**Background**

Builders of automated welding cells need a floor-standing six-axis robot arm that carries a laser welding head, or heavier tools later. They build it into their own cells, so it must arrive complete with its stand and fit their plugs, floors and tools. We are an iron foundry with a machine shop and our own gear cutting. The price is in the middle of the market: cost matters, but a stopped cell costs the user more.

**Goals**

- Carry 60 kg at a reach of 1.96 m, measured from the base's turning axis to the wrist centre.
- Accept a load whose centre of gravity lies 200 mm ahead of the tool face and 120 mm off its axis.
- Reach these axis speeds, from the base to the tool: 150, 120, 120, 225, 250 and 330°/s.
- Turn at least 300° about the base, and tilt the tool at least 100° either way.
- Hold its pose when power fails. After a stop, one person must be able to free a single axis.
- Keep its position count through three months without power.
- Let every motor be changed from outside the gear rooms.

**Constraints**

- 600 a year.
- At most 1,550 kg with stand and welding head, for the cell builders' cranes.
- The stand fits a floor area of 1.1 by 1.4 m on concrete, and holds the arm's mounting face 300 to 450 mm above the floor.
- Tool face to ISO 9409-1-80-6-M8. The welding head weighs 11 kg and is held by four M6 screws, 55 by 92 mm apart.
- 400 V three-phase supply from a separate control cabinet. IP54, among dust and weld spatter.
- Our foundry pours no wall thicker than 60 mm.
- Our fitters can't adjust gears inside a closed case.

---

**What 60 kg at full stretch asks**

The worst static case is the lower arm lying nearly level. I budget 190 kg for the upper arm with its wrist. With the payload that puts 250 kg on the elbow, 890 mm from the shoulder axis: 250 × 9.81 × 0.89 = 2,180 N m. The lower arm's own weight brings it to about 2,400 N m.

At the wrist, the load's centre lies 340 mm ahead of the tilt axis and 120 mm aside, so 360 mm away: 60 × 9.81 × 0.36 = 212 N m. The tool axis sees 60 × 9.81 × 0.12 = 71 N m.

**Keeping the elbow's drive at the shoulder**

In a plain serial arm, motor 2 also bears the forearm's moment. The payload adds 60 × 9.81 × 1.23 = 724 N m to the roughly 1,200 that a balanced shoulder leaves, which exceeds the drive's rated 1,600. A parallelogram avoids this: motor 3 sits at the shoulder, turns a 280 mm crank and holds the forearm through a rod.

The price is geometry. With the elbow folded to 60° the crank's lever shrinks to 280 × cos 60° = 140 mm, so the peak of 4,200 N m puts 30 kN on the rod. Its 40 mm pin journals carry that 15 mm from their shoulder: 72 MPa in 42CrMo4.

Motor 3 would see about 1,250 N m from payload, tube and wrist. That leaves little for acceleration, so a counterweight on the crank takes part of it. It is cored to keep its walls to 60 mm.

**A spring for the lower arm**

A second counterweight to relieve motor 2 by 1,200 N m on a 0.4 m tail would weigh 306 kg. The machine would then pass 1,640 kg, even without a spring unit. Two nested coil springs in a 150 mm can do the job instead, pulling on a pin 100 mm from axis 2. They exert no torque with the arm upright.

Together they have about 66 N/mm. Leaning back 70°, weight asks 2,400 × sin 70° = 2,260 N m, and the springs give 9.8 kN × 98 mm = 960. Motor 2 keeps 1,300 of its rated 1,600, which is its worst place. The wire reaches about 690 MPa with the arm fully forward, so it is 54SiCr6 tempered to 1,800 MPa, ground flat and shot-peened.

**One gear train, used three times**

Bought cycloidal reducers would be compact and have little play, but we cut gears ourselves. Three spur stages give 77/15 × 82/17 × 74/14 = 130.9 to 1. A 13 N m motor then yields about 1,600 N m after losses. All three main axes share shafts, wheels and motor.

At the peak, the last mesh carries 4,200 / 0.148 m = 28 kN on 54 mm wide, module 4 teeth. I estimate 1,430 MPa on the flanks, of about 1,500 endured. A 45 mm rim would rise by √(54/45) to 1,570 and fail. The 5% left at 54 mm ignores uneven load across the rim, so a full gear rating must confirm that width. Twelve M12 screws hold each output gear by friction: 12 × 72 kN × 0.12 × 46 mm = 4,800 N m.

Since nobody can adjust a closed case, the pinion shafts are ground in grades of tooth thickness and picked to the measured centres for 0.02 mm of play. Only the motor is pushed into mesh, from outside.

**Turning on the base**

The large gear of axis 1 stands still on the base and the train walks round it. Its 60 mm bore then carries the harness. A sealed slewing bearing, 280 by 440 mm, takes the tipping moment: roughly 4 kN m at full stretch, against a static 40. The stretched arm has about 700 kg m² of inertia, so the peak torque gives 6 rad/s² and full speed in 0.44 s.

A plain 32 mm pin meets a rib on the base just beyond ±165°. The drive's peak presses 11.7 kN on it with a lever of 106 mm, or 385 MPa. A full-speed crash, ½ × 700 × 2.62² = 2.4 kJ, bends it, and it is replaced. It overlaps the rib by 18 mm; whether it still catches when bent must be worked out before release.

**Wrist motors behind the elbow**

Motors at the wrist would shorten the gearing, but they would sit in the spatter, with their cables twisted by axis 4. The three 5.9 kg motors go behind the elbow instead, where they help to balance the forearm. Two concentric shafts run through the 120 mm tube. Bevel and spur pairs in the wrist pass their motion on.

The ratios are 52.2, 54.3 and 40.1. Axes 4 and 5 are rated at 270 N m against 212 from the load, plus a few from the wrist itself. Axis 6 is held to 100 N m, which its bevels bear, against 71. The tube turns in two taper roller bearings, the tilting head in two thin ball bearings, and the tool flange in two angular contact bearings.

The wrist axes are coupled: moving axis 4 or 5 turns the shafts that pass through it, and the controller must compensate. Torque is coupled too. Holding 71 N m on axis 6 puts 71 × 17/23 = 52 N m on axis 5. With the tool axis level and the load's offset to one side, drive 5 needs 60 × 9.81 × 0.34 + 52 = 252 N m, and drive 4 comes to about the same in its own worst pose. Motors of 5 N m would give only 245, so these give 5.5: 245 × 5.5 / 5 = 270.

**Castings, gears and plate**

At 600 a year, sand moulds pay and welding these closed housings doesn't. Shoulder, arms, crank, rod and wrist are ductile iron; base, turntable and gear covers are grey iron. Draft is mostly 1.5°, and most machined faces get 3 mm of stock. Covers with bearing seats are located by a dowel and a diamond pin, so the seats stay in line. Motor plate, motor lids, rear cover and wrist covers are cast A356 aluminium.

The spur gears are 16MnCr5, hobbed and case-hardened with ground seats; the output gears start as drop forgings. The stand is welded S235: legs of 140 mm square tube under a 30 mm plate, which puts the mounting face at 370 mm.

We buy motors with brakes and resolvers, bearings, seals, lapped bevel sets, rod ends and connectors.

**Cables, brakes and position**

The harness makes a loose loop in the base drum to absorb the turning, rises through the fixed gear and climbs inside the lower arm. It leaves at the back and side, clear of the elbow's nip. Fibre, water and gas stay outside in a sleeve.

Each brake has its own feed through one diode from the controller and another from its own button, so a button frees one motor only. Boards and battery sit in a gasketed bay under a lid.

**Building and servicing it**

The first gear train is closed between turntable and shoulder housing, joined to the slewing bearing and bolted to the base. Lower arm and crank are lowered between the side cases, and the two side trains go in from outside. Balancer, upper arm, rod, harness and tool follow.

Locking assemblies hold the wheels at the rear of the wrist's drive shafts, so the wrist comes off without a press. Motor pinions pass through their openings with the motors. Oil and grease have their own plugs.

**Check against the brief**

- Reach with 60 kg: met, 1.962 m. The elbow stops at −60°, where a forearm of 880 mm would leave 1.955 m. The arm tube and its drive shafts make it 888, which adds 8 × cos 20° = 7.5 mm.
- Offset load: to be tested. Axis 6 needs 71 N m of its 100, and in the worst poses axes 4 and 5 need 252 of their rated 270. That leaves only 18, so the wrist's own weight and the gears' losses must still be measured.
- Speeds: missed by axes 2 and 3 near the crank's stop, otherwise to be tested. Motor 1 must reach 3,270 rpm, and motor 6 about 3,800 if all wrist axes run flat out together. Motor 3 is the hardest case: if axes 2 and 3 run flat out the same way, its crank turns at 240°/s and the motor at 5,240 rpm. At 13 N m its 3.5 kW mean 2,570 rpm, so its torque curve must show the rest, or the controller must limit both axes. Near the crank's stop, axis 2 or 3 moving alone misses its 120°/s, as the controller holds the crank to 80°/s there. The buyer must be asked about this; a longer damper needs more room.
- Base turn and tool tilt: met, 330° and ±120°.
- Holding: to be tested. Every motor has a brake, and that of motor 2 must hold 1,300 / 130.9 = 10 N m.
- Single release: met for axes 1, 3 and 6, missed in part for the others. Each button frees one motor, but with motor 2 free the forearm keeps its attitude while the lower arm swings, so the elbow turns too. Freeing axis 4 or 5 also turns the axes beyond it. No cheap change uncouples them: will the buyer accept one free motor per button? A freed arm can sink under its load: whether one person can prop it first must be tried.
- Position count: to be tested. The 2 Ah battery allows 0.9 mA over three months, but NiMH cells can lose half by themselves, which leaves 0.46. I expect 0.4, so cells with low self-discharge must be specified.
- Motor change: met, once the arm is propped, as the brake leaves with its motor, and the oil is drained; the wrist motors also need the rear cover and socket plate off first.
- Mass: met at the budgeted 1,373 kg, to be confirmed on the scales.
- Stand: met, 924 by 1,184 mm over its feet, and 370 mm high.
- Tool face and head screws: met, with six M8 on an 80 mm circle, and four M6 55 by 92 mm apart.
- Supply: met, with 400 V motors. Whether the base's size 16 B and round 19-pole sockets suit the builders' plugs is still to be asked.
- IP54: to be tested, and the outer sleeve against spatter too.
- Foundry wall limit: met at the places measured so far. Poured solid, the balancer's boss on the lower arm would be about 67 mm thick and the crank's neck toward the rod's pin 68 mm, so each has a 30 mm core, which leaves walls of 22 and 19 mm. The base's rear feet are 59 mm as poured, and the counterweight keeps to the limit by its core. Other thick junctions must still be measured.
- No gear adjustment inside a case: met; the wrist's bevel gears are set with shims before its covers go on.
- Price: not costed.

I accept some weak spots. Play in axis 1 adds up to about 0.4 mm at full reach. The counterweight limits the forearm to 30° above level. Rod and balancer pass with an estimated 8 mm between them, and the rod's lower pin with 6. Milled edges on the castings need brushing by hand before paint.

**Stops for full speed**

At the elbow, a short damper of 22 mm would absorb perhaps three quarters of full speed. Full speed brings 1 / 0.75² = 1.8 times the energy, so the elbow has the 40 mm damper used elsewhere, with 1.9 times the rubber. It costs 5° of movement: the elbow folds to 60°.

The crank keeps a short damper, as a 40 mm one would take 5° from the forearm's rise and still not be enough. The short one absorbs perhaps 0.75 × 120 = 90°/s, but with axes 2 and 3 flat out the same way the crank comes at 240°/s, with (240 / 90)² = 7.1 times that energy. So a monitored limit in the controller holds the crank to 80°/s near its stop, which leaves (80 / 90)² = 0.79 of what the damper absorbs; the measured stopping distance sets where that limit begins.

All dampers need a drop test before the arm is released: an arm that overruns its stop can strike someone.

design.py (build123d, millimetres) builds the pieces and their assembly, and ends with product, the parts list, where each made piece names the folder of its shop programs. Part 1 of 5:

FILE: design.py
"""Six-axis parallelogram arm, 60 kg at 1.96 m, on its pedestal, with a laser welding head."""

import functools
from contextlib import contextmanager
from math import acos, atan2, copysign, cos, degrees, hypot, pi, radians, sin, tan

from build123d import *


def polar(r, angle, x=0, y=0):
    return x + r * cos(radians(angle)), y + r * sin(radians(angle))


def ring(d, count, first=0, x=0, y=0):
    return [polar(d / 2, first + 360 * k / count, x, y) for k in range(count)]


def box_corners(x0, x1, y0, y1, r):
    return [(x0 + r, y0 + r, r), (x1 - r, y0 + r, r), (x1 - r, y1 - r, r), (x0 + r, y1 - r, r)]


def swung(points, angle, x=0, y=0):
    """Points or circles, turned about the origin, which then goes to (x, y)."""
    return [(*polar(v, angle + 90, *polar(u, angle, x, y)), *rest) for u, v, *rest in points]


# ---------------------------------------------------------------- axes and pose
SHOULDER_X, SHOULDER_Z, LOWER_ARM, ELBOW_RISE, FOREARM, FLANGE, CRANK = 200, 680, 890, 150, 888, 140, 280
POSE = {1: 90, 2: 13, 3: -11, 4: 0, 5: 88, 6: 0}  # from the calibration marks; axis 3 counts from the lower arm
RANGE = {1: (-165, 165), 2: (-70, 95), 3: (-60, 60), 4: (-200, 200), 5: (-120, 120), 6: (-400, 400)}
CRANK_RANGE = (-30, 135)
OVERRUN = 1  # degrees from the end of a range to its damper
SPEED = {1: 150, 2: 120, 3: 120, 4: 225, 5: 250, 6: 330}
PAYLOAD = 60
# At zero a gauge pin passes through both links of axes 1 to 3, at these places from the axis; on axes 4 to 6 two drilled marks meet
GAUGE_PIN, GAUGE_SHANK, GAUGE = 6, 12, {1: polar(236, 72), 2: polar(169, -22), 3: polar(57, -80)}

# ---------------------------------------------------------------- shop sizes
DRAFT, STOCK, LEAD_IN = 1.5, 3, 0.5  # castings' draft and machining stock; chamfer on seats and shaft ends
SLIP, TIGHT, SEAT = 0.04, 0.04, 0.01  # a pilot's clearance, a press fit's interference and a bearing seat's (k5), all on the shaft
WIDE_SLIP, WIDE_TIGHT, SHRUNK = 0.14, 0.09, 0.02  # the first two in large milled seats; the light interference of motor pinions, hexagons and through dowels
HOUSED, SHIM = 0.015, 1  # interference of a bearing's outer ring that has one shoulder only (N6); a shim pack, picked on assembly
ALLOY_HOUSED = 0.037  # such a ring's interference in aluminium, which grows away from it when warm (R6); its bearing has C4 clearance
PITCH = {3: 0.5, 4: 0.7, 5: 0.8, 6: 1, 8: 1.25, 10: 1.5, 12: 1.75, 16: 1.5, 20: 2.5, 24: 2}  # M16 (oil plugs) and M24 (rod ends) are fine
CLEAR = {3: 3.4, 4: 4.5, 5: 5.5, 6: 6.6, 8: 9, 10: 11, 12: 13.5, 16: 17.5, 20: 22}
SPOT = {4: 8, 5: 10, 6: 11, 8: 15, 10: 20, 12: 20}  # counterbores for socket heads
KEY = {5: (5, 3), 8: (7, 4), 14: (9, 5.5)}  # DIN 6885: width: (height, depth in the shaft)
CIRCLIPS = {25: (1.2, 23.9, 1.3, 3, 4.4, 4, 4.2, 2), 40: (1.75, 37.5, 1.85, 4.4, 6, 5, 5.6, 2.5)}  # DIN 471: thickness, groove, its width, back, lug, its width, gap, eye
BORE_CIRCLIP = (2.5, 83.5, 2.65, 7, 8.5, 10, 3)  # DIN 472, 80: thickness, groove, its width, back, lug, gap, eye
SQUEEZE = 0.225  # of an O-ring's cord in a groove
DIAMOND_LAND, DIAMOND_PLAY = 0.15, 0.02  # a diamond pin's lands, as a share of its diameter, and their clearance: in an H7 hole it takes up 0.09 of distance either way

# holes that hold the castings on the machine's table
EXTRA = {"base": ring(500, 4, 45), "lower arm": [(60, 360), (66, 570), (44, 750)], "crank": [(-112, -17)], "counterweight": [(-580, 30)], "tail": [(-110, -35), (-195, -30)], "webs": [(80, 38)],
         "rod": [(-60, 260), (-33, 580)], "wrist": [(-196, 44), (-196, -44)]}

# ---------------------------------------------------------------- pedestal
PEDESTAL, PEDESTAL_TOP, PEDESTAL_FOOT = 370, 30, 20
TOP_WIDE, TOP_FRONT, TOP_BACK = 740, -425, 575
TOP_CHAMFER, LID_CHAMFER = 1, 0.5  # on the cut edges of the top plate, and of the service lid and the connector plate
LEG, LEG_WALL, BEAM_HIGH, BEAM_WIDE, BEAM_WALL = 140, 8, 120, 120, 6
LEG_X, LEG_Y = TOP_WIDE / 2 - LEG / 2 - 8, (TOP_FRONT + LEG / 2 + 8, TOP_BACK - LEG / 2 - 8)
LEG_LONG = PEDESTAL - PEDESTAL_TOP - PEDESTAL_FOOT
CROSS_BEAM, SIDE_BEAM = 2 * LEG_X - LEG, LEG_Y[1] - LEG_Y[0] - LEG
FOOT_IN, FOOT_OUT, GUSSET = 115, 170, (85, 150, 12)
ANCHORS = [(130, 130), (-75, 130), (130, -75)]

# ---------------------------------------------------------------- base (x forward, z from its underside)
BASE_R, BASE_SKIRT, BASE_RIM, BASE_SEAT, BASE_WALL, BASE_BACK = 320, 38, 226, 205, 14, -524
FRONT_BOLT, REAR_BOLTS, FOOT_HIGH = (345, 0), [(-260, 270), (-260, -270)], 56
RIM_HOLES, RIM_SPOT = [polar(304, side * 20) for side in (1, -1)], 212  # scallops in the rim beside the front foot
SLEEVE_D, SLEEVE_SHANK, SLEEVE_DEEP, REAR_HEADS = 35, 25, 10, 52
PANEL_Z, PANEL, GASKET = 110, (330, 130, 4), (2, 1.6)  # connector plate, and its gasket free and fitted
PANEL_SCREWS = [(y, z) for y in (-155, 0, 155) for z in (-56, 56)]
FLOOR_Z, FLOOR_SCREWS = 44, ring(576, 6, 30)  # the bottom plate carries the harness's loop, and lets the drum drain
# The base's tail is a closed bay for all that is bare and live. Gaskets seal its lid and connector plate, and a grommet its wall to the drum
BAY_FLOOR, BAY_ROOF, BAY_WALL, LOOP_Z, HUB_UNDER = 50, 175, (-326, -300), 88, 150
HATCH, HATCH_OPENING, HATCH_X, HATCH_Z = (320, 180, 4), box_corners(-140, 140, -70, 70, 12), -420, 196
HATCH_SCREWS = [(x, y) for x in (-150, -50, 50, 150) for y in (-80, 80)] + [(-150, 0), (150, 0)]
SLEW_BORE, SLEW_RACE, SLEW_D, SLEW_HIGH, SLEW_STEP = 280, 360, 440, 40, 5
SLEW_INNER, SLEW_OUTER, SLEW_DOWELS = ring(310, 12, 15), ring(410, 16, 11.25), ring(410, 2, 90)
BUTTONS, GUARD, GUARD_SCREWS = [(22 * (k - 2.5), 10) for k in range(6)], 8, [(-70, 10), (70, 10)]  # brake release, sunk in a guard
BRAKE_BOARD, BRAKE_AT, MEASURE_BOARD, MEASURE_AT, BOARD = (140, 70), (70, 0), (160, 110), (-50, 0), 1.6
BRAKE_POSTS = [(x, y) for x in (-64, 64) for y in (-29, 29)] + [(0, 29), (0, -8)]
MEASURE_POSTS = [(x, y) for x in (-74, 74) for y in (-49, 49)] + [(6, -49), (6, 49)]
BRAKE_PLUGS = {"J1": (-36, -28), "J2": (14, -28)}
MEASURE_PLUGS = {"J1": (58, 48), "J2": (38, 48), "J3": (-56, -46), "J4": (-35, -46), "J5": (-14, -46), "J6": (42, -46)}
POWER_AT, SIGNAL_AT, USER_AT, BATTERY_AT, EARTH_AT = (-70, 20), (-105, -25), (-40, -25), (86, 0), (-430, 95, 70)

# ---------------------------------------------------------------- gear train of axes 1 to 3 (x toward the motor, z from the arm's middle plane)
# At the peak of 4200 N m the three stages bear 1430, 1440 and 1410 MPa on their flanks, of 1500 endured, and 400, 530 and 410 at their roots, of 600.
SLOW, MIDDLE, FAST = (4, 14, 74), (2, 17, 82), (1.25, 15, 77)  # module, pinion's teeth, wheel's teeth
OUTPUT_RIM, SLOW_RIM, FAST_RIM = (193, 247), (162, 191), (211, 231)  # the wheels' faces
SHIFT = 0.35  # profile shift of pinions under 17 teeth
MAIN_PLAY, WRIST_PLAY, BEVEL_PLAY = 0.02, 0.03, 0.04  # backlash of a cold mesh: spur pinions are graded to the measured centres, and bevel gears are shimmed


def centres(stage):
    return stage[0] * (stage[1] + stage[2]) / 2


def corner(one, other, opposite):
    """The angle between two sides of a triangle."""
    return degrees(acos((one**2 + other**2 - opposite**2) / (2 * one * other)))


SLOW_X, MOTOR_X, MOTOR_SHIFT = centres(SLOW), 326, 0.3
FAST_AT = polar(centres(MIDDLE), corner(centres(MIDDLE), MOTOR_X - SLOW_X, centres(FAST)), SLOW_X)
HUB_FACE, CASE_BACK, CASE_FLOOR, CUP_SEAT, BOSS_TOP, SPLIT, COVER_ROOF, GEAR_ROOF, MOTOR_FACE, HUB_END, CONE_TOP = 118, 130, 142, 143, 160, 215, 235, 250, 266, 277, 288
HUB_D, HUB_BORE, HUB_PILOT, HUB_HEADS, HUB_DOWELS = 120, 60, 72, 272, ring(96, 2)
HUB_BOLTS = [polar(46, side * 90 + 26 * (k - 2.5)) for side in (1, -1) for k in range(6)]  # their friction alone holds 4800 N m
SHAFTS = {"slow": ((SLOW_X, 0), "32008", 142, 270), "fast": (FAST_AT, "32004", 145, 251)}  # the intermediate shafts: place, bearing, from, to
FAST_BOSS = 32  # the radius of the cast boss that closes the fast shaft's outer seat
# Each wheel is shrunk on and keyed. With the least interference and a friction of 0.1 the fits alone hold 1200 and 240 N m, for peaks of 795 and 165.
WHEEL_SEATS = {"slow": (48, 0.09), "fast": (24, 0.05)}  # diameter, interference
WHEEL_KEYS = {"slow": (14, 164, 25), "fast": (8, 208, 20)}  # width, start, length
MOTOR_NOSE, MOTOR_SHANK, FAST_HUB = 32, 16, (204, 232)
CASE_R, TAIL_R, CASE_RIM = 184, 100, 30
CASE, RAISED_ROOF = [(0, 0, CASE_R), (MOTOR_X, 0, TAIL_R)], [(0, 0, CASE_R - CASE_RIM + 1.5), (SLOW_X, 0, 40)]
TAIL_ANGLE, TURN_TAIL_ANGLE = 225, 141  # where the motors lie from axis 2 and from axis 1
FLANK = degrees(acos((CASE_R - TAIL_R) / MOTOR_X))


def on_flank(share, side):
    return polar(CASE_R + (TAIL_R - CASE_R) * share - CASE_RIM / 2, side * FLANK, MOTOR_X * share)


CONE_SCREWS, CONE_HEADS = [polar(CASE_R - CASE_RIM / 2, 180 + 26 * k) for k in range(-4, 5)], 247
TAIL_SCREWS, TAIL_HEADS = [*(on_flank(t, s) for t in (0.25, 0.5, 0.75) for s in (1, -1)), *(polar(TAIL_R - CASE_RIM / 2, a, MOTOR_X) for a in (-75, 0, 75))], 237
COVER_SCREWS = CONE_SCREWS + TAIL_SCREWS
TURN_SCREWS = [*(polar(CASE_R - CASE_RIM / 2, 180 + 30 * k) for k in range(-3, 4)), *(on_flank(t, s) for t in (0.08, 0.35, 0.8) for s in (1, -1)), (MOTOR_X + TAIL_R - CASE_RIM / 2, 0)]
CASE_DOWELS = [on_flank(0.62, 1), on_flank(0.62, -1)]  # bored in one set-up with the shafts' seats, so that those of case and cover are in line
# One cover serves both sides. Its upper plug fills; the lower one sets the level, 35 over the main bearings' lowest point; the drain that looks down lies at the sump's bottom.
OIL_PLUGS, PLUG_FACE = [polar(135, 118), polar(135, -118)], 266
# The upright case of axis 1 is flooded. Its oil stands in a dome, higher than both upper bearings, with 0.25 l of room to swell under a breather with a dipstick.
# The slow shaft's seat opens into the dome; a groove in the roof vents the fast shaft's seat into the chimney that leads up to it.
CHIMNEY, TURN_OIL = (214, 60, 20), (210, 54)
OIL_DOME, OIL_FLOOR, OIL_LEVEL, OIL_CEILING, OIL_TOP = [(SLOW_X, 0, 38), CHIMNEY], 278, 280, 316, 328
DRAINS = [Plane((*polar(TAIL_R - 4, angle, MOTOR_X), 229), (0, 0, 1), (*polar(1, angle), 0)) for angle in (270 - TAIL_ANGLE, TAIL_ANGLE - 270)]
CARRIER_D, CARRIER_FLANGE, CARRIER_SEAT, CARRIER_SCREWS = 185, 230, 146, ring(208, 6, 30)
MOTOR, MOTOR_LONG, MOTOR_PILOT, MOTOR_BOLTS = 130, 193, 110, ring(145, 4, 45)
BRIDGE_SCREWS, BRIDGE_POST, BRIDGE = [(85, 0), (-85, 0)], 20, 4  # the bridge over the hub of axis 1 grips the harness
HUB_WAYS = {"motor 1": (180, 12), "resolver 1": (148, 6), "motor 2": (116, 12), "resolver 2": (80, 6), "motor 3": (-116, 12), "resolver 3": (-80, 6),
            "wrist motors": (-32, 14), "wrist resolvers": (32, 9), "user": (0, 14)}  # angle and diameter; the user's cable lies in the middle
HUB_WAY_AT = {name: polar(19 * (name != "user"), angle) for name, (angle, _) in HUB_WAYS.items()}
LID_SCREWS, LID_HOLLOW = [(56, 0), (0, 56), (0, -56), (-119, 0)], [(0, 0, 47), (-72, 0, 38)]

# ---------------------------------------------------------------- shoulder and balancer (x forward, y to the far side)
BALANCER_Y, BALANCER_PIVOT, EAR_R = 38, (-515, 538), 100
EAR = polar(EAR_R, degrees(atan2(BALANCER_PIVOT[1] - SHOULDER_Z, BALANCER_PIVOT[0] - SHOULDER_X)))  # no torque with the arm upright
OUTRIGGER, BRACKET, BRACKET_SCREWS = 44, 20, [(x, z) for x in (-490, -435) for z in (386, 420)]
STOP_AT, STOP_TOP, STOP_LONG, STOP_D, STOP_SEAT = (-360, 0), 337, 115, 32, 56
CAN_D, CAN_WALL, CAN_FLANGE, CAN_BACK, CAN_FRONT, CAN_SCREWS = 150, 6, 162, 100, 480, ring(150, 8, 22.5)  # along the balancer from its pivot
CAN_SEAT, CAN_COLLAR = CAN_BACK + 18, CAN_BACK + 30  # the flange is slim enough for the parallel rod to pass, so its screws lie in line with the tube's wall and end before its seat
PULL_D, PULL_BORE, PISTON_BACK, PISTON, EYE_TO_NUT = 50, 36, 521, 18, 50  # the piston's back lies so far behind the rod's eye
SPRINGS = {"outer": (16, 132, 10), "inner": (12, 94, 15)}  # wire, outside diameter, active coils
SPRING_FREE = 430
SPRING_WIRE, SPRING_HANDS = "chrome-silicon 54SiCr6, tempered to 1800 MPa", {"outer": "right", "inner": "left"}  # both are ground flat and shot-peened
EAR_POSED = polar(EAR_R, degrees(atan2(EAR[1], EAR[0])) - POSE[2], SHOULDER_X, SHOULDER_Z)
BALANCER_LONG = hypot(EAR_POSED[0] - BALANCER_PIVOT[0], EAR_POSED[1] - BALANCER_PIVOT[1])
SPRING_FITTED = CAN_FRONT - (BALANCER_LONG - PISTON_BACK + PISTON)

# ---------------------------------------------------------------- lower arm, crank and rod
ARM_HALF, FORK_HALF, ELBOW_R, ROD_Y, ROD_HALF, ROD_EYE = 84, 85, 55, 65, 20, 54
ROD_BEARING = 28  # the sealed 22208 (BS2-2208-2RS) is 5 wider than the open one
PIN_D, PIN_JOURNAL, PIN_SHOULDER, PIN_SEAT, PIN_FLANGE, PIN_RECESS, EAR_FACE, PIN_SCREWS = 50, 40, 77, 106, 14, 100, 126, ring(74, 4, 45)
# Dampers of 90 Shore A, moulded onto steel plates that their screws clamp. Axis 2, loaded and at full speed, has 580 J with its motor, and squeezes one by 24 of the 31 mm over the screws' heads.
# The crank has less room to stop in, and meets a short, stiffer one; the controller holds it to 80 degrees per second near there.
DAMPER, SHORT_DAMPER, DAMPER_PLATE = (70, 44, 40), 22, 3  # length, width and height; the short one's height; the plate's thickness
EAR_SEAT, EAR_BOSS, EAR_FLANGE, EAR_SCREWS = (52, 106), 37, 70, ring(56, 4, 45)  # the balancer's pin sits in a boss that reaches up to the rod's eye
WINDOW, SIDE_WINDOW = 785, (34, 790)  # the cables leave the lower arm at its back and far side, out of the elbow's nip

# ---------------------------------------------------------------- upper arm (x along the tube from the elbow)
PLATE_BACK, PLATE_FRONT, BARREL_END, TUBE_BACK, TUBE_END, TUBE_D, TUBE_FLANGE = -207, -185, 243, -52, 598, 120, 170
GEAR_ROOM = (120, -124, 123, 4)  # half width, bottom and top from the tube's axis, fullness
ROLL_FAST, ROLL_SLOW, TILT_FAST, TILT_REAR, TURN_REAR = (1, 12, 86), (1.5, 14, 102), (1, 12, 56), (1.5, 27, 89), (1, 12, 108)
LAY_RIM, INNER_RIM, OUTER_RIM, FINAL_RIM = (-183, -171), (-169, -159), (-139, -125), (-96, -68)  # the wheels' faces
CROWN = 0.01  # where a slender shaft bends under its mesh, the flanks are eased by this toward both ends; they are drawn straight
OUTER_SEAL = FINAL_RIM[0] + 19  # the shoulder in the final gear for the outer shaft's seal
LOCKS = {"inner": (17, 35, -180, -159, 4, 4, 90), "outer": (35, 60, -149, -121, 6, 8, 700)}  # locking assemblies: shaft, hub, from, to, screws' size, their number, N m
MOTOR_AT = {4: (64, -17), 5: (73, 90), 6: (centres(TURN_REAR), 202)}  # radius and angle
WRIST_MOTORS = {number: polar(*at) for number, at in MOTOR_AT.items()}


def beside_motor(number, first, second, side):
    """Where a layshaft meshes with both its motor and its wheel on the tube's axis."""
    (r, angle), reach = MOTOR_AT[number], centres(second)
    return polar(reach, angle + side * corner(r, reach, centres(first)))


LAYSHAFTS = {4: beside_motor(4, ROLL_FAST, ROLL_SLOW, -1), 5: beside_motor(5, TILT_FAST, TILT_REAR, 1)}
LAY_JOURNAL, LAY_NECK, LAY_FRONT, LAY_BEARING, ROOM_FLOOR = 15, 18, -64, 11.75, -66
SMALL_MOTOR, SMALL_LONG, SMALL_PILOT, SMALL_BOLTS, SMALL_SHANK = 90, 218, 80, ring(100, 4, 45), 10
PLATE_SCREWS, PLATE_DOWELS = [(82, 98), (-82, 98), (107, 42), (-107, 42), (-70, -104), (0, -112), (108, -45)], [(58, 110), (-38, -111)]
DOME_R, DOME_RISE, DOME_LONG, DOME_WALL, DOME_HEADS = 106, 14, 88, 5, -45
DOME_SCREWS = [polar(32, a, *WRIST_MOTORS[k]) for k, a in ((4, -90), (5, 90), (6, 180))]
BULKHEADS, MOTOR_WAY = [(-19, -102), (26, -106)], 38  # sockets for power and resolvers; the opening behind each motor
PLATE_EARTHS, DOME_EARTH = [(2, -14), (0, DOME_RISE)], -65  # earth screws in the socket plate, for the trunk and for the cover's strap; the strap's bare boss in the dome
WRIST_SOCKET_SCREWS = [(x, y) for x in (-15.9, 15.9) for y in (-15.9, 15.9)]  # MIL-DTL-5015, shell 22
FINAL_SCREWS, FINAL_DOWEL, WRIST_SCREWS, WRIST_PILOT = ring(75, 8, 22.5), (37.5, 0), ring(146, 8, 22.5), 108

# ---------------------------------------------------------------- wrist (x from the wrist centre)
CHEEK, TILT_BEVEL, TURN_BEVEL, OUT_BEVEL, BEVEL_FACE = (2, 40, 80), (3, 17, 30), (2, 17, 28), (3, 17, 23), 0.3  # the face as a share of the cone's length
APEX, WRIST_BACK, HEAD_R, NECK_HALF = -centres(CHEEK), TUBE_END - FOREARM, 101, 77
TILT_HALF, THROAT, CHEEK_SEAT, CHEEK_FLOOR, CHEEK_GEAR, CHEEK_RIM = 50, 53, 56, 69, (72, 86), 88
CHEEK_OUTLINE = [(0, 0, HEAD_R), (-105, NECK_HALF + 110, -110), (APEX, 0, NECK_HALF), (-105, -NECK_HALF - 110, -110)]
CHEEK_SCREWS = [*(polar(HEAD_R - 9, a) for a in (-100, -35, 35, 100)), *(polar(NECK_HALF - 9, a, APEX) for a in (105, 180, 255))]
CARTRIDGE_D, CARTRIDGE_FLANGE, CARTRIDGE_SEAT, CARTRIDGE_SCREWS = 96, 112, 61, [polar(52, a) for a in (75, 150, 210, 285)]
DRUM_R, NOSE_R, NOSE_END, TRUNNION_PILOT, TRUNNION_CIRCLE = 60, 51, 110, 70, 84
TRUNNION_SCREWS, TILT_DOWEL = [polar(TRUNNION_CIRCLE / 2, 45 * k) for k in (1, 2, 3, 5, 6, 7)], (-44, 0)
# each bevel gear is pressed on a hexagon: across flats, the gear's inner face, its bearing's inner face, the bearing, the end screw
HUBS = {"cross": (27, 22, 38, "3207", 8), "idler": (19, 26, 41, "3206", 6), "spindle": (27, 22, 45, "7010", 8)}
PINION_NOSE, PINION_SHOULDER, PINION_JOURNAL, PINION_END, PINION_HEXAGON = 32.5, 52, 79, 105, 24  # the hollow bevel pinion of axis 5, from the apex
NEEDLES, THRUST, TURN_JOURNAL, TURN_SHANK = (33, 60), 2, 15, (12, 24)  # the bevel pinion of axis 6 runs in it, in two needle cups, between a thrust bearing and a washer
TURN_SHOULDER, SPINDLE_SEAT, SPINDLE_END = PINION_END + THRUST + SHIM + SLIP, HUBS["spindle"][2], NOSE_END - 3
RETAINER_SCREWS, RETAINER_NOTCHES = ([polar(r, a) for a in (60, 120, 240, 300)] for r in (45.5, 48))
# Each of the two bevel rooms has a sunk plug above and below: fresh grease is pumped in at one until it comes out clean at the other.
WRIST_PLUG, TILT_PLUG = 70, 54  # their seats, from the wrist's middle plane
TOOL_D, TOOL_RECESS, TOOL_SCREWS, TOOL_DOWEL = 100, 50, ring(80, 6, 30), (40, 0)  # ISO 9409-1-80-6-M8
TOOL_PLATE, HEAD_X = (-85, 125, 110, 30), 192  # from, to, width, thickness; the beam's distance from axis 6
SLIDE_SCREWS = [(x, y) for x in (55, 110) for y in (-46, 46)]

# ---------------------------------------------------------------- bearings: bore, outside, width, grams, kind
BEARINGS = {
    "32924": (120, 165, 29, 1800, "taper roller"), "32920": (100, 140, 25, 1150, "taper roller"), "32918": (90, 125, 23, 830, "taper roller"),
    "32008": (40, 68, 19, 270, "taper roller"), "32004": (20, 42, 15, 100, "taper roller"), "HR30202J": (LAY_JOURNAL, 35, LAY_BEARING, 55, "taper roller"),
    "22208": (40, 80, ROD_BEARING, 570, "sealed spherical roller"), "61830": (150, 190, 20, 1150, "sealed ball"), "61820": (100, 125, 13, 310, "sealed ball"),
    "61907": (35, 55, 10, 80, "ball"), "6003": (17, 35, 10, 39, "C4 clearance ball"), "7010": (50, 80, 16, 260, "angular contact ball"),
    "3206": (30, 62, 23.8, 290, "sealed double row ball"), "3207": (35, 72, 27, 440, "sealed double row ball"),
}


# ================================================================ features
# Each feature works on the open BuildPart, and is noted with its sizes on the piece's feature list, which the programs are written from.
# "top" and "floor" are heights along a plane's normal; the tool comes from the side of "top".
TOP, SIDE, FRONT = Plane.XY, Plane.XZ, Plane.YZ  # heights on SIDE count toward the viewer (-y)
FEATURES = []


def piece(make):
    """Builds a piece once, and keeps its feature list with it."""
    @functools.cache
    @functools.wraps(make)
    def built(*sizes):
        FEATURES.clear()
        part = make(*sizes)
        part.features = list(FEATURES)
        return part
    return built


def note(kind, **sizes):
    FEATURES.append(dict(kind=kind, **sizes))


def inset(circles, by):
    return [(x, y, r - by) for x, y, r in circles]


def outline(circles):
    """The face inside a belt laid anticlockwise round circles (x, y, r); a negative r is a hollow, and 0 a corner."""
    if len(circles) == 1:
        return Face(Wire.make_circle(circles[0][2], Plane((*circles[0][:2], 0))))
    pairs = list(zip(circles, [*circles[1:], circles[0]]))
    normals = [degrees(atan2(b[1] - a[1], b[0] - a[0]) - acos((a[2] - b[2]) / hypot(b[0] - a[0], b[1] - a[1]))) for a, b in pairs]
    edges = []
    for k, ((x, y, r), after) in enumerate(pairs):
        sweep = (normals[k] - normals[k - 1]) % 360 - 360 * (r < 0)
        if r:
            edges.append(Edge.make_three_point_arc(*(polar(r, normals[k - 1] + sweep * t, x, y) for t in (0, 0.5, 1))))
        edges.append(Edge.make_line(polar(r, normals[k], x, y), polar(after[2], normals[k], *after[:2])))
    return Face(Wire(edges))


def prism(plane, circles, start, end):
    return Solid.extrude(plane.offset(start) * outline(circles), plane.z_dir * (end - start))


def slab(plane, circles, start, end, edge=0, draft=DRAFT):
    """A cast body that narrows from start to end, where its edge is rounded."""
    wires = [Pos(0, 0, z) * outline(inset(circles, abs(z - start) * tan(radians(draft)))).outer_wire() for z in (start, end)]
    solid = Solid.make_loft(wires, ruled=True)
    if edge:
        solid = solid.fillet(edge, solid.faces().sort_by(Axis.Z)[-1 if end > start else 0].edges())
    return plane * solid


def lens(circles, half, edge=0, middle=0, draft=DRAFT):
    """A cast body seen from the side, with draft both ways from its parting."""
    return slab(SIDE, circles, middle, middle + half, edge, draft).fuse(slab(SIDE, circles, middle, middle - half, edge, draft))


def spun(plane, circles):
    """A round body from its half section (r, height, corner radius)."""
    return plane * Solid.revolve(Plane.XZ * outline(circles), 360, Axis.Z)


def section(x, half, low, high, n):
    """An outline across x, between an ellipse (n = 2) and a square, with a slight ridge on the parting for draft."""
    middle, rise, edges = (low + high) / 2, (high - low) / 2, []
    lean = half * tan(radians(DRAFT))
    for side in (1, -1):
        ways = [(sin(pi * k / 16), cos(pi * k / 16)) for k in range(17)]
        unit = [(u / (abs(u) ** n + abs(v) ** n) ** (1 / n), v / (abs(u) ** n + abs(v) ** n) ** (1 / n)) for u, v in ways]
        points = [Vector(x, side * half * u, middle + side * (rise - lean * u) * v) for u, v in unit]
        edges.append(Edge.make_spline(points, [Vector(0, side * half * way, -side * lean) * (pi / 16) for way in (1, -1)], parameters=list(range(17)), scale=False))
    return Wire(edges)


def flowing(rows, count=18):
    """A smooth body along x through rows (x, half width, bottom, top, fullness)."""
    wires = []
    for k in range(count):
        x = rows[0][0] + (rows[-1][0] - rows[0][0]) * k / (count - 1)
        a, b = next((a, b) for a, b in zip(rows, rows[1:]) if x <= b[0] + 1e-6)
        t = (x - a[0]) / (b[0] - a[0])
        wires.append(section(x, *(u + (v - u) * t * t * (3 - 2 * t) for u, v in zip(a[1:], b[1:]))))
    return Solid.make_loft(wires)


def gable(x, way):
    """What a cast end face at x loses to its draft, both ways from the parting."""
    corners = [(x - way * 110 * tan(radians(1.1)), y, 0) for y in (110, -110)]
    return prism(TOP, [corners[0], (x, 0, 0), corners[1], (x + way * 20, 0, 0)], -300, 300)


def cut(*solids):
    add(list(solids), mode=Mode.SUBTRACT)


def blend(builder, r, *solids):
    """Adds cast bodies, with a fillet wherever they meet."""
    before = [] if builder.part is None else [builder.part]
    add(list(solids))
    fillet(new_edges(*before, *solids, combined=builder.part), r)


def chips(*solids):
    """What a tool takes away: at once, or on a casting all together by machined()."""
    if any(feature["kind"] == "casting" for feature in FEATURES):
        note("chips", solids=solids)
    else:
        cut(*solids)


def machined():
    cut(*(solid for feature in FEATURES if feature["kind"] == "chips" for solid in feature["solids"]))


def as_cast(builder, *cores):
    """Takes the cores out. What follows is machined."""
    outside = builder.part
    for core in cores:
        cut(core)
    note("casting", outside=outside, cores=cores, raw=builder.part)


def milled(plane, circles, top, floor):
    """A face milled down to floor inside an outline."""
    chips(prism(plane, circles, floor, top))
    note("pocket", plane=plane, circles=circles, top=top, floor=floor)


def side_face(face, half, top, floor):
    """An upright flat in the plane face, cut with the side of a 20 mm end mill."""
    ends = [tuple(face.from_local_coords((0, along, 10)))[:2] for along in (-half, half)]
    chips(prism(TOP, [(*at, 10) for at in ends], top, floor))
    note("flank", plane=TOP, ends=ends, top=top, floor=floor)


def seat(plane, at, d, top, floor, fit=True):
    """A round seat, H7 with a lead-in, or without fit a plain recess."""
    way, lead = copysign(1, top - floor), LEAD_IN * fit
    points = [(0, floor), (d / 2, floor), *[(d / 2, top - way * lead)] * fit, (d / 2 + lead, top), (0, top)]
    chips(plane * Pos(*at) * Solid.revolve(Face(Wire.make_polygon([(r, 0, z) for r, z in points])), 360, Axis.Z))
    note("seat", plane=plane, at=at, d=d, top=top, floor=floor, fit=fit)


def drill_shape(steps, top, way, point):
    """Diameters and depths, one inside the other, ending in a point of this angle."""
    points, above = [(0, 0)], 0
    for d, deep in steps:
        points, above = [*points, (d / 2, above), (d / 2, deep)], deep
    points.append((0, above + steps[-1][0] / 2 * tan(radians(90 - point / 2))))
    return Solid.revolve(Face(Wire.make_polygon([(r, 0, top - way * deep) for r, deep in points])), 360, Axis.Z)


def holes(plane, points, d, top, floor, kind="drill", through=False, point=140):
    """Holes of one kind: drill, ream (H7), tap (floor is the end of the thread) or spot (a flat counterbore)."""
    deep = abs(top - floor)
    steps = [(d, deep), (d - PITCH[d], deep + 3 * PITCH[d])] if kind == "tap" and not through else [(d, deep)]
    shape = drill_shape(steps, top, copysign(1, top - floor), 180 if through or kind == "spot" else point)
    chips(*(plane * Pos(*at) * shape for at in points))
    note("holes", plane=plane, points=points, d=d, top=top, floor=floor, how=kind, through=through)


def clearance(plane, points, size, top, floor, head=None):
    """Through holes for screws, with counterbores down to the height head."""
    if head is not None:
        holes(plane, points, SPOT[size], top, head, "spot")
    holes(plane, points, CLEAR[size], top if head is None else head, floor, through=True)


def mark(at, facing):
    """A calibration mark."""
    holes(Plane(at, z_dir=facing), [(0, 0)], 3, 0, -2, point=118)


def stepped(start, steps, sign):
    """The corners (r, z) of steps (diameter, end) that follow each other from start; sign 1 outside, -1 in a bore. Standing edges get a lead-in."""
    points = []
    for k, (d, end) in enumerate(steps):
        drops = [sign * (d - steps[j][0]) / 2 if 0 <= j < len(steps) else 9 for j in (k - 1, k + 1)]
        first, last = (LEAD_IN if d and drop > LEAD_IN + 0.2 else 0 for drop in drops)
        points += [*[(d / 2 - sign * first, start)] * bool(first), (d / 2, start + first), (d / 2, end - last), *[(d / 2 - sign * last, end)] * bool(last)]
        start = end
    return points


def turned(start, outside, inside=None, ground=()):
    """A turned body about z; ground names the diameters that are ground after hardening."""
    outer, inner = stepped(start, outside, 1), stepped(start, inside or [(0, outside[-1][1])], -1)
    revolve(Face(Wire.make_polygon([(r, 0, z) for r, z in outer + inner[::-1]])), Axis.Z)
    note("turned", start=start, outside=outside, inside=inside, ground=ground)


def groove(d, start, wide, shaft):
    cut(spun(TOP, box_corners(d / 2, shaft / 2 + 1, start, start + wide, 0)))
    note("groove", d=d, start=start, wide=wide, shaft=shaft)


def ring_groove(bore, cord, middle):
    """The groove for an O-ring that seals in a bore."""
    wide = round(1.35 * cord, 1)
    groove(round(bore - 2 * cord * (1 - SQUEEZE), 1), middle - wide / 2, wide, bore)


def undercut(plane, at, d, top, floor, bore):
    """A circlip's groove in a seat."""
    chips(prism(plane, [(*at, d / 2)], floor, top))
    note("undercut", plane=plane, at=at, d=d, top=top, floor=floor, bore=bore)


def flats(across, top, floor):
    """A hexagon on a shaft's end."""
    corners = [(x, y, 0) for x, y in ring(across / cos(pi / 6), 6)]
    cut(prism(TOP, [(0, 0, across)], top, floor) - prism(TOP, corners, top, floor))
    note("flats", plane=TOP, corners=corners, top=top, floor=floor)


def hexagon(across, start, end):
    return prism(TOP, [(x, y, 0) for x, y in ring(across / cos(pi / 6), 6)], start, end)


def hexagon_socket(across, top, floor):
    cut(hexagon(across, top, floor))
    note("socket", across=across, top=top, floor=floor)


def half_tooth(module, count, shift, r, thinning):
    """Half the angle that a 20 degree involute tooth takes at radius r."""
    pitch = module * count / 2
    involute = lambda radius: (lambda a: tan(a) - a)(acos(min(1, pitch * cos(radians(20)) / radius)))
    return degrees((module * (pi / 2 + 2 * shift * tan(radians(20))) - thinning) / (2 * pitch) + involute(pitch) - involute(r))


def shift_of(stage, which):
    return (SHIFT if which == 1 else -SHIFT) * (stage[1] < 17)


def tip(stage, which):
    """Outside diameter of a stage's pinion (1) or wheel (2)."""
    return stage[0] * (stage[which] + 2 + 2 * shift_of(stage, which))


def teeth(stage, which, start, end, crown=0):
    """Spur teeth, the first on +x."""
    module, count, shift = stage[0], stage[which], shift_of(stage, which)
    top, thinning = tip(stage, which) / 2, (MAIN_PLAY if stage in (SLOW, MIDDLE, FAST) else WRIST_PLAY) / 2
    root = top - 2.25 * module
    foot = max(root, module * count / 2 * cos(radians(20)))
    flank = lambda k, side, radii: [polar(r, 360 * k / count + side * half_tooth(module, count, shift, max(r, foot), thinning)) for r in radii]
    radii, under, edges = (foot, 0.6 * foot + 0.4 * top, top), [root] * (root < foot), []
    for k in range(count):
        floor = flank(k, 1, [foot, *under]) + flank(k + 1, -1, [*under, foot])
        edges += [Edge.make_three_point_arc(*flank(k, side, radii)) for side in (-1, 1)]
        edges += [Edge.make_line(*flank(k, -1, [top]), *flank(k, 1, [top])), *(Edge.make_line(a, b) for a, b in zip(floor, floor[1:]))]
    cut(spun(TOP, box_corners(root - 0.1, top + 1, start, end, 0)))
    extrude(Pos(0, 0, start) * Face(Wire(edges), [Wire.make_circle(root - 0.3)]), end - start, dir=(0, 0, 1))
    note("teeth", module=module, count=count, shift=shift, thinning=thinning, start=start, end=end, crown=crown)


def keyseat(d, wide, start, end):
    """A closed seat for a parallel key, on the +x side of a shaft."""
    floor = d / 2 - KEY[wide][1]
    cut(prism(FRONT, [(0, start + wide / 2, wide / 2), (0, end - wide / 2, wide / 2)], floor, d / 2 + 1))
    note("keyseat", d=d, wide=wide, start=start, end=end, floor=floor)


def keyway(d, wide, start, end):
    reach = d / 2 + KEY[wide][0] - KEY[wide][1] + 0.3
    cut(prism(TOP, box_corners(0, reach, -wide / 2, wide / 2, 0), start, end))
    note("keyway", wide=wide, reach=reach, start=start, end=end)


def plate(circles, thick, *openings):
    """A flat piece with its cut-outs, each an outline."""
    extrude(outline(circles), thick, dir=(0, 0, 1))
    if openings:
        cut(*(prism(TOP, opening, 0, thick) for opening in openings))
    note("plate", circles=circles, thick=thick, openings=openings)


def break_edge(builder, circles, top, floor):
    """A chamfer round a plate's outline, from its face at the height top."""
    chamfer(builder.faces().sort_by(Axis.Z)[-1 if top > floor else 0].outer_wire().edges(), abs(top - floor))
    note("chamfer", plane=TOP, circles=circles, top=top, floor=floor)


def rounds(points, d):
    return [[(x, y, d / 2)] for x, y in points]


def moved(points, at):
    return [(x + at[0], y + at[1], *rest) for x, y, *rest in points]


def sawn(start, end, **stock):
    """A length of round bar (d), round tube (d, wall) or square tube (w, h, wall, r) along z."""
    shape = [(0, 0, stock["d"] / 2)] if "d" in stock else box_corners(-stock["w"] / 2, stock["w"] / 2, -stock["h"] / 2, stock["h"] / 2, stock["r"])
    add(prism(TOP, shape, start, end))
    if "wall" in stock:
        cut(prism(TOP, inset(shape, stock["wall"]), start, end))
    note("sawn", start=start, end=end, stock=stock)


# the three gear cases, in the shoulder's coordinates
TURN_CASE = Plane((0, 0, BASE_SEAT + SLEW_HIGH + SLEW_STEP - CASE_BACK + 2), (*polar(1, TURN_TAIL_ANGLE), 0), (0, 0, 1))
FAR_CASE, NEAR_CASE = (Plane((SHOULDER_X, 0, SHOULDER_Z), (cos(radians(TAIL_ANGLE)), 0, sin(radians(TAIL_ANGLE))), (0, side, 0)) for side in (1, -1))
HUB_SEAT = TURN_CASE.origin.Z + HUB_FACE  # where the fixed gear stands on the base
HUB_BOSS, UPPER_SEAL = TURN_CASE.origin.Z + HUB_HEADS, 265
ALONG_TUBE = Plane((0, 0, ELBOW_RISE), (0, 1, 0), (1, 0, 0))  # in the elbow housing's coordinates


# ================================================================ castings
BASE_TAIL = [(-500, 172, 30), (-500, -172, 30), (-150, -225, 30), (-150, 225, 30)]


@piece
def make_base():
    with BuildPart() as base:
        add(slab(TOP, [(0, 0, BASE_R)], BASE_SKIRT, BASE_RIM, 8))
        blend(base, 6, slab(TOP, BASE_TAIL, BASE_SKIRT, 190, 15))
        cut(spun(TOP, [(0, BASE_SEAT + STOCK, 0), (176, BASE_SEAT + STOCK, 0), (188, 202, 6), (284, 202, 6), (300, BASE_RIM + 3, 0), (0, BASE_RIM + 3, 0)]))  # dished top
        hatch = swung(box_corners(-HATCH[0] / 2, HATCH[0] / 2, -HATCH[1] / 2, HATCH[1] / 2, 8), 90, HATCH_X)
        add([slab(TOP, [(0, 0, 74)], BASE_SEAT, HUB_SEAT + STOCK, 2), slab(TOP, inset(hatch, -2), 185, HATCH_Z + STOCK)])
        rib = box_corners(296, 380, -55, 55, 14)  # front foot; its top is the stop of axis 1
        feet = [[(x, y, 50), (x + 70, y * 0.68, 62)] for x, y in REAR_BOLTS]
        blend(base, 6, slab(TOP, rib, BASE_SKIRT, 240, 6), *(slab(TOP, foot, BASE_SKIRT, FOOT_HIGH, 5) for foot in feet))
        add([slab(TOP, pad, BASE_SKIRT, -STOCK) for pad in (box_corners(308, 380, -55, 55, 14), *rounds(REAR_BOLTS, 100))])
        room = slab(TOP, [(0, 0, BASE_R - BASE_WALL)], BASE_SKIRT, 178, 10)
        gland = prism(FRONT, box_corners(-42, 42, BAY_FLOOR - 2, LOOP_Z + 42, 10), *BAY_WALL)
        bay = slab(TOP, inset(BASE_TAIL, BASE_WALL + 3), BAY_FLOOR, BAY_ROOF, 6).cut(slab(TOP, [(0, 0, BASE_R)], BASE_SKIRT, BASE_RIM), gland, slab(TOP, [(*EARTH_AT[:2], 12)], BAY_FLOOR - 1, EARTH_AT[2] + STOCK))
        ribs = [slab(TOP, [(*polar(56, a), 9), (*polar(312, a), 9)], 180, 135, 4) for a in range(0, 360, 60)]
        posts = [slab(TOP, [(x, y, 18), (x * 1.02, y * 1.02, 20)], 180, FLOOR_Z) for x, y in FLOOR_SCREWS]
        cut(room.cut(*ribs, *posts, gland, slab(TOP, [(0, 0, 72)], 180, HUB_UNDER, 5)), bay)
        as_cast(base, prism(FRONT, box_corners(-30, 30, FOOT_HIGH, 186, 8), 323, 400),  # niche for the front bolt
                prism(FRONT, box_corners(-145, 145, PANEL_Z - 46, PANEL_Z + 46, 10), -540, -500), prism(FRONT, box_corners(-215, 215, 25, 200, 12), -540, BASE_BACK), prism(TOP, [(0, 0, HUB_BORE / 2)], 120, 250),
                prism(TOP, swung(HATCH_OPENING, 90, HATCH_X), BAY_ROOF - 10, BASE_RIM), prism(FRONT, [(0, LOOP_Z, HUB_BORE / 2)], *BAY_WALL))
        for pad in (box_corners(296, 392, -67, 67, 12), *rounds(REAR_BOLTS, 112)):
            milled(TOP, pad, -STOCK, 0)
        for at in REAR_BOLTS:
            seat(TOP, at, SLEEVE_D, 0, SLEEVE_DEEP)
        holes(TOP, FLOOR_SCREWS, 6, FLOOR_Z, FLOOR_Z + 14, "tap")
        for at in SLEW_INNER:
            seat(TOP, at, 26, 177, 180, fit=False)
        seat(TOP, EARTH_AT[:2], 36, EARTH_AT[2] + STOCK, EARTH_AT[2], fit=False)  # bare face for the earth terminal
        holes(TOP, [EARTH_AT[:2]], 6, EARTH_AT[2], EARTH_AT[2] - 14, "tap")
        milled(TOP, inset(hatch, -4), HATCH_Z + STOCK, HATCH_Z)
        holes(TOP, swung(HATCH_SCREWS, 90, HATCH_X), 5, HATCH_Z, HATCH_Z - 13, "tap")
        holes(TOP, [GAUGE[1]], GAUGE_PIN, 196, 178, "ream", through=True)
        seat(TOP, (0, 0), 160, HUB_SEAT + STOCK, HUB_SEAT, fit=False)
        seat(TOP, (0, 0), HUB_PILOT, HUB_SEAT, HUB_SEAT - 6)
        chips(spun(TOP, box_corners((SLEW_BORE - WIDE_SLIP) / 2, 190, BASE_SEAT, BASE_RIM, 0)))  # face and pilot for the slewing bearing
        note("spigot", plane=TOP, at=(0, 0), d=SLEW_BORE - WIDE_SLIP, outer=380, top=BASE_SEAT + STOCK, floor=BASE_SEAT)
        holes(TOP, RIM_HOLES, 36, BASE_RIM, RIM_SPOT, "spot")
        holes(TOP, RIM_HOLES, 10, RIM_SPOT, RIM_SPOT - 16, "tap")
        holes(TOP, [FRONT_BOLT], 36, 240, 185, "spot")  # the way for the bolt and its key
        holes(TOP, REAR_BOLTS, 36, FOOT_HIGH, REAR_HEADS, "spot")
        clearance(TOP, [FRONT_BOLT], 20, FOOT_HIGH, 0)
        clearance(TOP, REAR_BOLTS, 20, REAR_HEADS, 0)
        clearance(TOP, SLEW_INNER, 12, BASE_SEAT, 180)
        holes(TOP, HUB_BOLTS, 12, HUB_SEAT, HUB_SEAT - 30, "tap")
        holes(TOP, HUB_DOWELS, 10, HUB_SEAT, HUB_SEAT - 15, "ream")
        holes(TOP, EXTRA["base"], 8, 196, 178, "tap", through=True)
        holes(FRONT, moved(PANEL_SCREWS, (0, PANEL_Z)), 5, BASE_BACK, BASE_BACK + 16, "tap", through=True)
        machined()
    return base.part


def gear_room(plane, hub):
    """The oil room of a gear case, less the bosses on its floor."""
    bosses = [slab(plane, boss, CASE_FLOOR - 1, BOSS_TOP - 2, 2, 5) for boss in ([(0, 0, hub)], [(SLOW_X, 0, 50), (*FAST_AT, 36)])]
    return slab(plane, inset(CASE, CASE_RIM - 2), SPLIT + STOCK, CASE_FLOOR, 6).cut(*bosses)


def cover_room(plane):
    """The oil room in what covers a case; its roof rises over the output gear and its pinion."""
    return [slab(plane, inset(CASE, CASE_RIM - 2), SPLIT - STOCK, COVER_ROOF, 6), *(slab(plane, [circle], SPLIT, GEAR_ROOF, 3) for circle in RAISED_ROOF)]


def shaft_seats(plane, outer):
    """Seats for the bearings of the two intermediate shafts and for the dowels, in a case or in what covers it."""
    for (at, number, start, end), roof in zip(SHAFTS.values(), (GEAR_ROOF, COVER_ROOF)):
        top, floor, relief = (roof, end + SHIM, 1.5) if outer else (BOSS_TOP - 2, start, -1.5)
        seat(plane, at, BEARINGS[number][1], top, floor)
        seat(plane, at, BEARINGS[number][1] - 6, floor, floor + relief, fit=False)
    for at in CASE_DOWELS:
        seat(plane, at, 10, SPLIT, SPLIT + (16 if outer else -15))


def motor_seat(plane):
    milled(plane, box_corners(MOTOR_X - 78, MOTOR_X + 78, -78, 78, 20), MOTOR_FACE + STOCK, MOTOR_FACE)
    seat(plane, (MOTOR_X, 0), MOTOR_PILOT + 2 * MOTOR_SHIFT, MOTOR_FACE, MOTOR_FACE - 4)  # the motor is pushed into mesh, then screwed down
    seat(plane, (MOTOR_X, 0), 40, MOTOR_FACE - 4, COVER_ROOF - 1, fit=False)
    holes(plane, moved(MOTOR_BOLTS, (MOTOR_X, 0)), 8, MOTOR_FACE, MOTOR_FACE - 19, "tap")


def plug_seat(plane, points, top, face, inside):
    """Spot face and thread for a screw plug on its sealing ring."""
    holes(plane, points, 24, top, face, "spot")
    holes(plane, points, 16, face, inside, "tap", through=True)


MOTOR_PAD = box_corners(MOTOR_X - 69, MOTOR_X + 69, -69, 69, 18)
VENT, VENT_ROOF = [(*CHIMNEY[:2], 6), (*FAST_AT, 6)], 255

@piece
def make_turntable():
    under = CASE_BACK - 2
    with BuildPart() as turntable:
        blend(turntable, 4, slab(TOP, CASE, under - STOCK, SPLIT + STOCK, draft=1), slab(TOP, [(0, 0, SLEW_D / 2)], under - STOCK, 148, 4))
        (gauge,) = swung([GAUGE[1]], -TURN_TAIL_ANGLE)
        add(slab(TOP, [(*gauge, 11), (0.9 * gauge[0], 0.9 * gauge[1], 16)], under - STOCK, 143, 2))
        blind, open_holes = [at for at in SLEW_OUTER if at[0] > 150], [at for at in SLEW_OUTER if at[0] < 150]  # under the oil room and its wall, and beside it
        bosses = [slab(TOP, [(*at, 15)], CASE_FLOOR - 1, BOSS_TOP + STOCK, 2, 5) for at in blind]
        cut(gear_room(TOP, 92).cut(*bosses), slab(TOP, [(0, 0, 60)], BOSS_TOP, under - STOCK))
        as_cast(turntable)
        seat(TOP, (0, 0), SLEW_D + 6, under - STOCK, under, fit=False)
        milled(TOP, inset(CASE, -4), SPLIT + STOCK, SPLIT)
        seat(TOP, (0, 0), 150, BOSS_TOP - 2, CUP_SEAT)  # lip seal
        seat(TOP, (0, 0), 130, CUP_SEAT, under - 1, fit=False)
        seat(TOP, (SLOW_X, 0), 140, BOSS_TOP + STOCK, BOSS_TOP, fit=False)  # two of the screws' bosses make room for the slow wheel and its bearing
        seat(TOP, (SLOW_X, 0), 72, BOSS_TOP, BOSS_TOP - 2, fit=False)
        shaft_seats(TOP, False)
        clearance(TOP, TURN_SCREWS, 12, under - STOCK, SPLIT, under + 17)
        holes(TOP, blind, 12, under, 149, "tap")
        holes(TOP, open_holes, 12, under, 148, "tap", through=True)
        holes(TOP, [gauge], GAUGE_PIN, under - STOCK, 143, "ream", through=True)
        holes(TOP, SLEW_DOWELS, 10 - SHRUNK, under, 148, "ream", through=True)
        holes(TOP, [(MOTOR_X + 30, 0)], 24, under - STOCK, under - 1, "spot")
        holes(TOP, [(MOTOR_X + 30, 0)], 16, under - 1, CASE_FLOOR, "tap", through=True)  # oil drain
        machined()
    return turntable.part


LIFTING_EYES = [(22, 858), (160, 880)]


def damper_seat(at, facing, y, across=True, high=DAMPER[2]):
    """The plane under a damper whose face lies at (x, z); its length runs across the arm, or in the plane of the swing."""
    (x, z), (u, v) = polar(-high, facing, *at), polar(1, facing)
    return Plane((x, y, z), (0, 1, 0) if across else (-v, 0, u), (u, 0, v))


def damper_pad(seat_plane, half, deep):
    """The outline, seen from the side, of the cast pad under a damper."""
    return swung(box_corners(-deep, 0, -half, half, 4), degrees(atan2(seat_plane.z_dir.Z, seat_plane.z_dir.X)), seat_plane.origin.X, seat_plane.origin.Z)


# Axis 3 ends with the elbow's barrel on the front damper, or the rod's nose on the rear one.
# Axis 2 ends with one of two dampers of the far leg on a lug of the shoulder, and the crank on a damper on the inner face of the near gear case
(LEAN_BACK, LEAN_OUT), (RAISED, FOLDED) = ((RANGE[k][0] - OVERRUN, RANGE[k][1] + OVERRUN) for k in (2, 3))
ROD_NOSE, STOP_LANE, STOP_R, HEEL, HEEL_R, BACK_FACE, CRANK_LOW = (52, 808), (72, 116), 163, 305, 164, -90, CRANK_RANGE[0] - OVERRUN
ARM_DAMPERS = {"rear": damper_seat(polar(-CRANK, -RAISED, *ROD_NOSE), 180, -46), "front": damper_seat(swung([(220, ELBOW_RISE - 88)], -FOLDED, 0, LOWER_ARM)[0], 90 - FOLDED, 0),
               "back": damper_seat((BACK_FACE, STOP_R), 180, sum(STOP_LANE) / 2, False), "heel": damper_seat(polar(HEEL_R, HEEL), HEEL - 90, STOP_LANE[1] - DAMPER[0] / 2)}
CRANK_DAMPER = damper_seat(swung([(-225, -67)], -CRANK_LOW, SHOULDER_X, SHOULDER_Z)[0], 90 - CRANK_LOW, -106, False, SHORT_DAMPER)
ARM_PADS = {"rear": damper_pad(ARM_DAMPERS["rear"], 26, 32), "front": damper_pad(ARM_DAMPERS["front"], 26, 17), "back": damper_pad(ARM_DAMPERS["back"], 39, 24),
            "heel": [*damper_pad(ARM_DAMPERS["heel"], 24, 12)[1:], (*GAUGE[2], 12), (130, -30, 6), (110, -68, 6)]}
DAMPER_SCREWS, PAD_HALF = [(-20, 0), (20, 0)], {"rear": ARM_HALF, "front": 40}
CLEAT_AT, CLEAT_ANGLE, CLEAT_WAYS = 175, {1: 156, -1: 206}, {"motor": (-13, 9), "resolver": (10, 9)}  # on the tail of the far and the near case
MOTOR_AXIS = polar(MOTOR_X, TAIL_ANGLE, SHOULDER_X, SHOULDER_Z)


def cleat_seat(side):
    (x, z), (u, v) = polar(TAIL_R - (CLEAT_AT - CASE_FLOOR) * tan(radians(1)), CLEAT_ANGLE[side], *MOTOR_AXIS), polar(1, CLEAT_ANGLE[side])
    return Plane((x, side * CLEAT_AT, z), (-v, 0, u), (u, side * tan(radians(1)), v))


@piece
def make_shoulder_housing():
    with BuildPart() as housing:
        add([slab(TURN_CASE, inset(CASE, 1.5), SPLIT - STOCK, 252, 8), slab(TURN_CASE, MOTOR_PAD, 240, MOTOR_FACE + STOCK, 2),
             slab(TURN_CASE, [(0, 0, 168)], 240, GEAR_ROOF + 14, 6), slab(TURN_CASE, [(0, 0, 98), (SLOW_X, 0, 54)], 240, HUB_HEADS, 4),
             slab(TURN_CASE, inset(OIL_DOME, -11), 240, OIL_TOP + 2, 8), slab(TURN_CASE, inset(VENT, -14), 240, MOTOR_FACE - 1, 4),
             slab(TURN_CASE, [(*FAST_AT, FAST_BOSS)], 240, MOTOR_FACE - 1, 4)])
        neck = slab(TOP, [(0, 0, CASE_R - 3)], 345, 488, 6)
        blend(housing, 4, (neck & prism(SIDE, [(-60, 343, 0), (230, 343, 0), (230, 510, 0)], -200, 200)) - slab(TOP, [(0, 0, 158)], 500, 360))
        for plane, side in ((FAR_CASE, -1), (NEAR_CASE, 1)):
            add([slab(plane, CASE, CASE_FLOOR, SPLIT + STOCK, draft=1), slab(plane, CASE, CASE_FLOOR, CASE_BACK, 8), slab(plane, [(0, 0, 118)], CASE_BACK + 1, 122, 4)])
            add(slab(SIDE, [(*LIFTING_EYES[1], 24), (*LIFTING_EYES[0], 26), (30, 725, 20), (170, 800, 20)], side * (CASE_BACK + 14), side * 180, 5))
        beam = [(-492, 386, 21), (-330, 364, 18), (-150, 364, 18), (-150, 388, 18), (-430, 420, 21), (-492, 420, 21)]
        add([lens(beam, OUTRIGGER / 2 + STOCK, 4, -BALANCER_Y), slab(TOP, [(*STOP_AT, 28), (STOP_AT[0], 28, 28)], STOP_TOP - STOCK, 420, 8)])  # outrigger
        add(slab(TOP, [(STOP_AT[0], 28, 24), (-190, 40, 20), (-305, 160, 20)], 340, 360, 4))  # this web leads the stop pin's blow into the gear case
        lug = swung([(BACK_FACE - 5, STOP_R + along, 5) for along in (-32, 30)], -LEAN_BACK) + swung([(HEEL_R + along, -5, 5) for along in (42, -17)], HEEL - LEAN_OUT)
        add([slab(SIDE, moved(lug, (SHOULDER_X, SHOULDER_Z)), -CASE_FLOOR, 4 - STOP_LANE[0], 3, 0), slab(SIDE, damper_pad(CRANK_DAMPER, 39, 30), CASE_FLOOR, 81, 3, 0)])
        oil_dome = [slab(TURN_CASE, OIL_DOME, OIL_FLOOR, OIL_CEILING, 4), slab(TURN_CASE, [CHIMNEY], COVER_ROOF - 1, OIL_FLOOR + 1), slab(TURN_CASE, VENT, COVER_ROOF - 1, VENT_ROOF, 3),
                    slab(TURN_CASE, [(SLOW_X, 0, 28)], GEAR_ROOF - 1, OIL_FLOOR + 1)]
        as_cast(housing, gear_room(FAR_CASE, 100), gear_room(NEAR_CASE, 124), *cover_room(TURN_CASE), *oil_dome,
                prism(TURN_CASE, [(0, 0, 60)], 220, 280), prism(FAR_CASE, [(0, 0, 62)], 110, 170), prism(NEAR_CASE, [(0, 0, 88)], 110, 170), prism(FAR_CASE, inset(CASE, -5), SPLIT - 1, 330) - prism(FAR_CASE, CASE, SPLIT - 1, SPLIT + STOCK))
        milled(TURN_CASE, inset(CASE, -4), SPLIT - STOCK, SPLIT)
        seat(TURN_CASE, (0, 0), 150, GEAR_ROOF, UPPER_SEAL)  # lip seal
        seat(TURN_CASE, (0, 0), 130, UPPER_SEAL, HUB_HEADS + 1, fit=False)
        shaft_seats(TURN_CASE, True)
        seat(TOP, (STOP_AT[0], 14), 96, STOP_TOP - STOCK, STOP_TOP, fit=False)
        motor_seat(TURN_CASE)
        for plane in (FAR_CASE, NEAR_CASE):
            milled(plane, inset(CASE, -4), SPLIT + STOCK, SPLIT)
            shaft_seats(plane, False)
            holes(plane, COVER_SCREWS, 10, SPLIT, SPLIT - 22, "tap")
        seat(FAR_CASE, (0, 0), 165, BOSS_TOP - 2, CUP_SEAT)
        seat(FAR_CASE, (0, 0), 150, CUP_SEAT, 127)
        seat(NEAR_CASE, (0, 0), CARRIER_FLANGE + 2, BOSS_TOP - 2, CARRIER_SEAT, fit=False)
        seat(NEAR_CASE, (0, 0), CARRIER_D, CARRIER_SEAT, 121)
        holes(NEAR_CASE, CARRIER_SCREWS, 8, CARRIER_SEAT, CARRIER_SEAT - 17, "tap")
        for side in (1, -1):
            milled(SIDE, box_corners(-530, -410, 355, 465, 12), -BALANCER_Y + side * (OUTRIGGER / 2 + STOCK), -BALANCER_Y + side * OUTRIGGER / 2)
        clearance(SIDE, BRACKET_SCREWS, 12, OUTRIGGER / 2 - BALANCER_Y, -OUTRIGGER / 2 - BALANCER_Y)
        for side in (1, -1):
            holes(SIDE, LIFTING_EYES, 20, side * 180, side * (CASE_BACK + 14), through=True)
        holes(TURN_CASE, TURN_SCREWS, 12, SPLIT, SPLIT + 23, "tap")
        holes(TURN_CASE, TURN_SCREWS[9:10], CLEAR[6], 252, SPLIT + 23, through=True)  # holds the casting on the table
        seat(TOP, STOP_AT, STOP_D, STOP_TOP, STOP_TOP + STOP_SEAT)
        holes(TOP, [STOP_AT], 8, 420, STOP_TOP + STOP_SEAT, through=True)  # to drive the pin out
        holes(CRANK_DAMPER, DAMPER_SCREWS, 6, 0, -11, "tap")
        for side in (1, -1):
            holes(cleat_seat(side), [(0, 0)], 6, 0, -14, "tap")
        gauge = moved([GAUGE[2]], (SHOULDER_X, SHOULDER_Z))
        holes(SIDE, gauge, GAUGE_SHANK, -SPLIT, -CASE_FLOOR - 6, point=118)
        holes(SIDE, gauge, GAUGE_PIN, -CASE_FLOOR - 6, -CASE_BACK, "ream", through=True)
        holes(TOP, BRIDGE_SCREWS, 6, HUB_BOSS, HUB_BOSS - 14, "tap")
        plug_seat(TURN_CASE, [TURN_OIL], OIL_TOP + 2, OIL_TOP, OIL_CEILING)
        machined()
    return housing.part
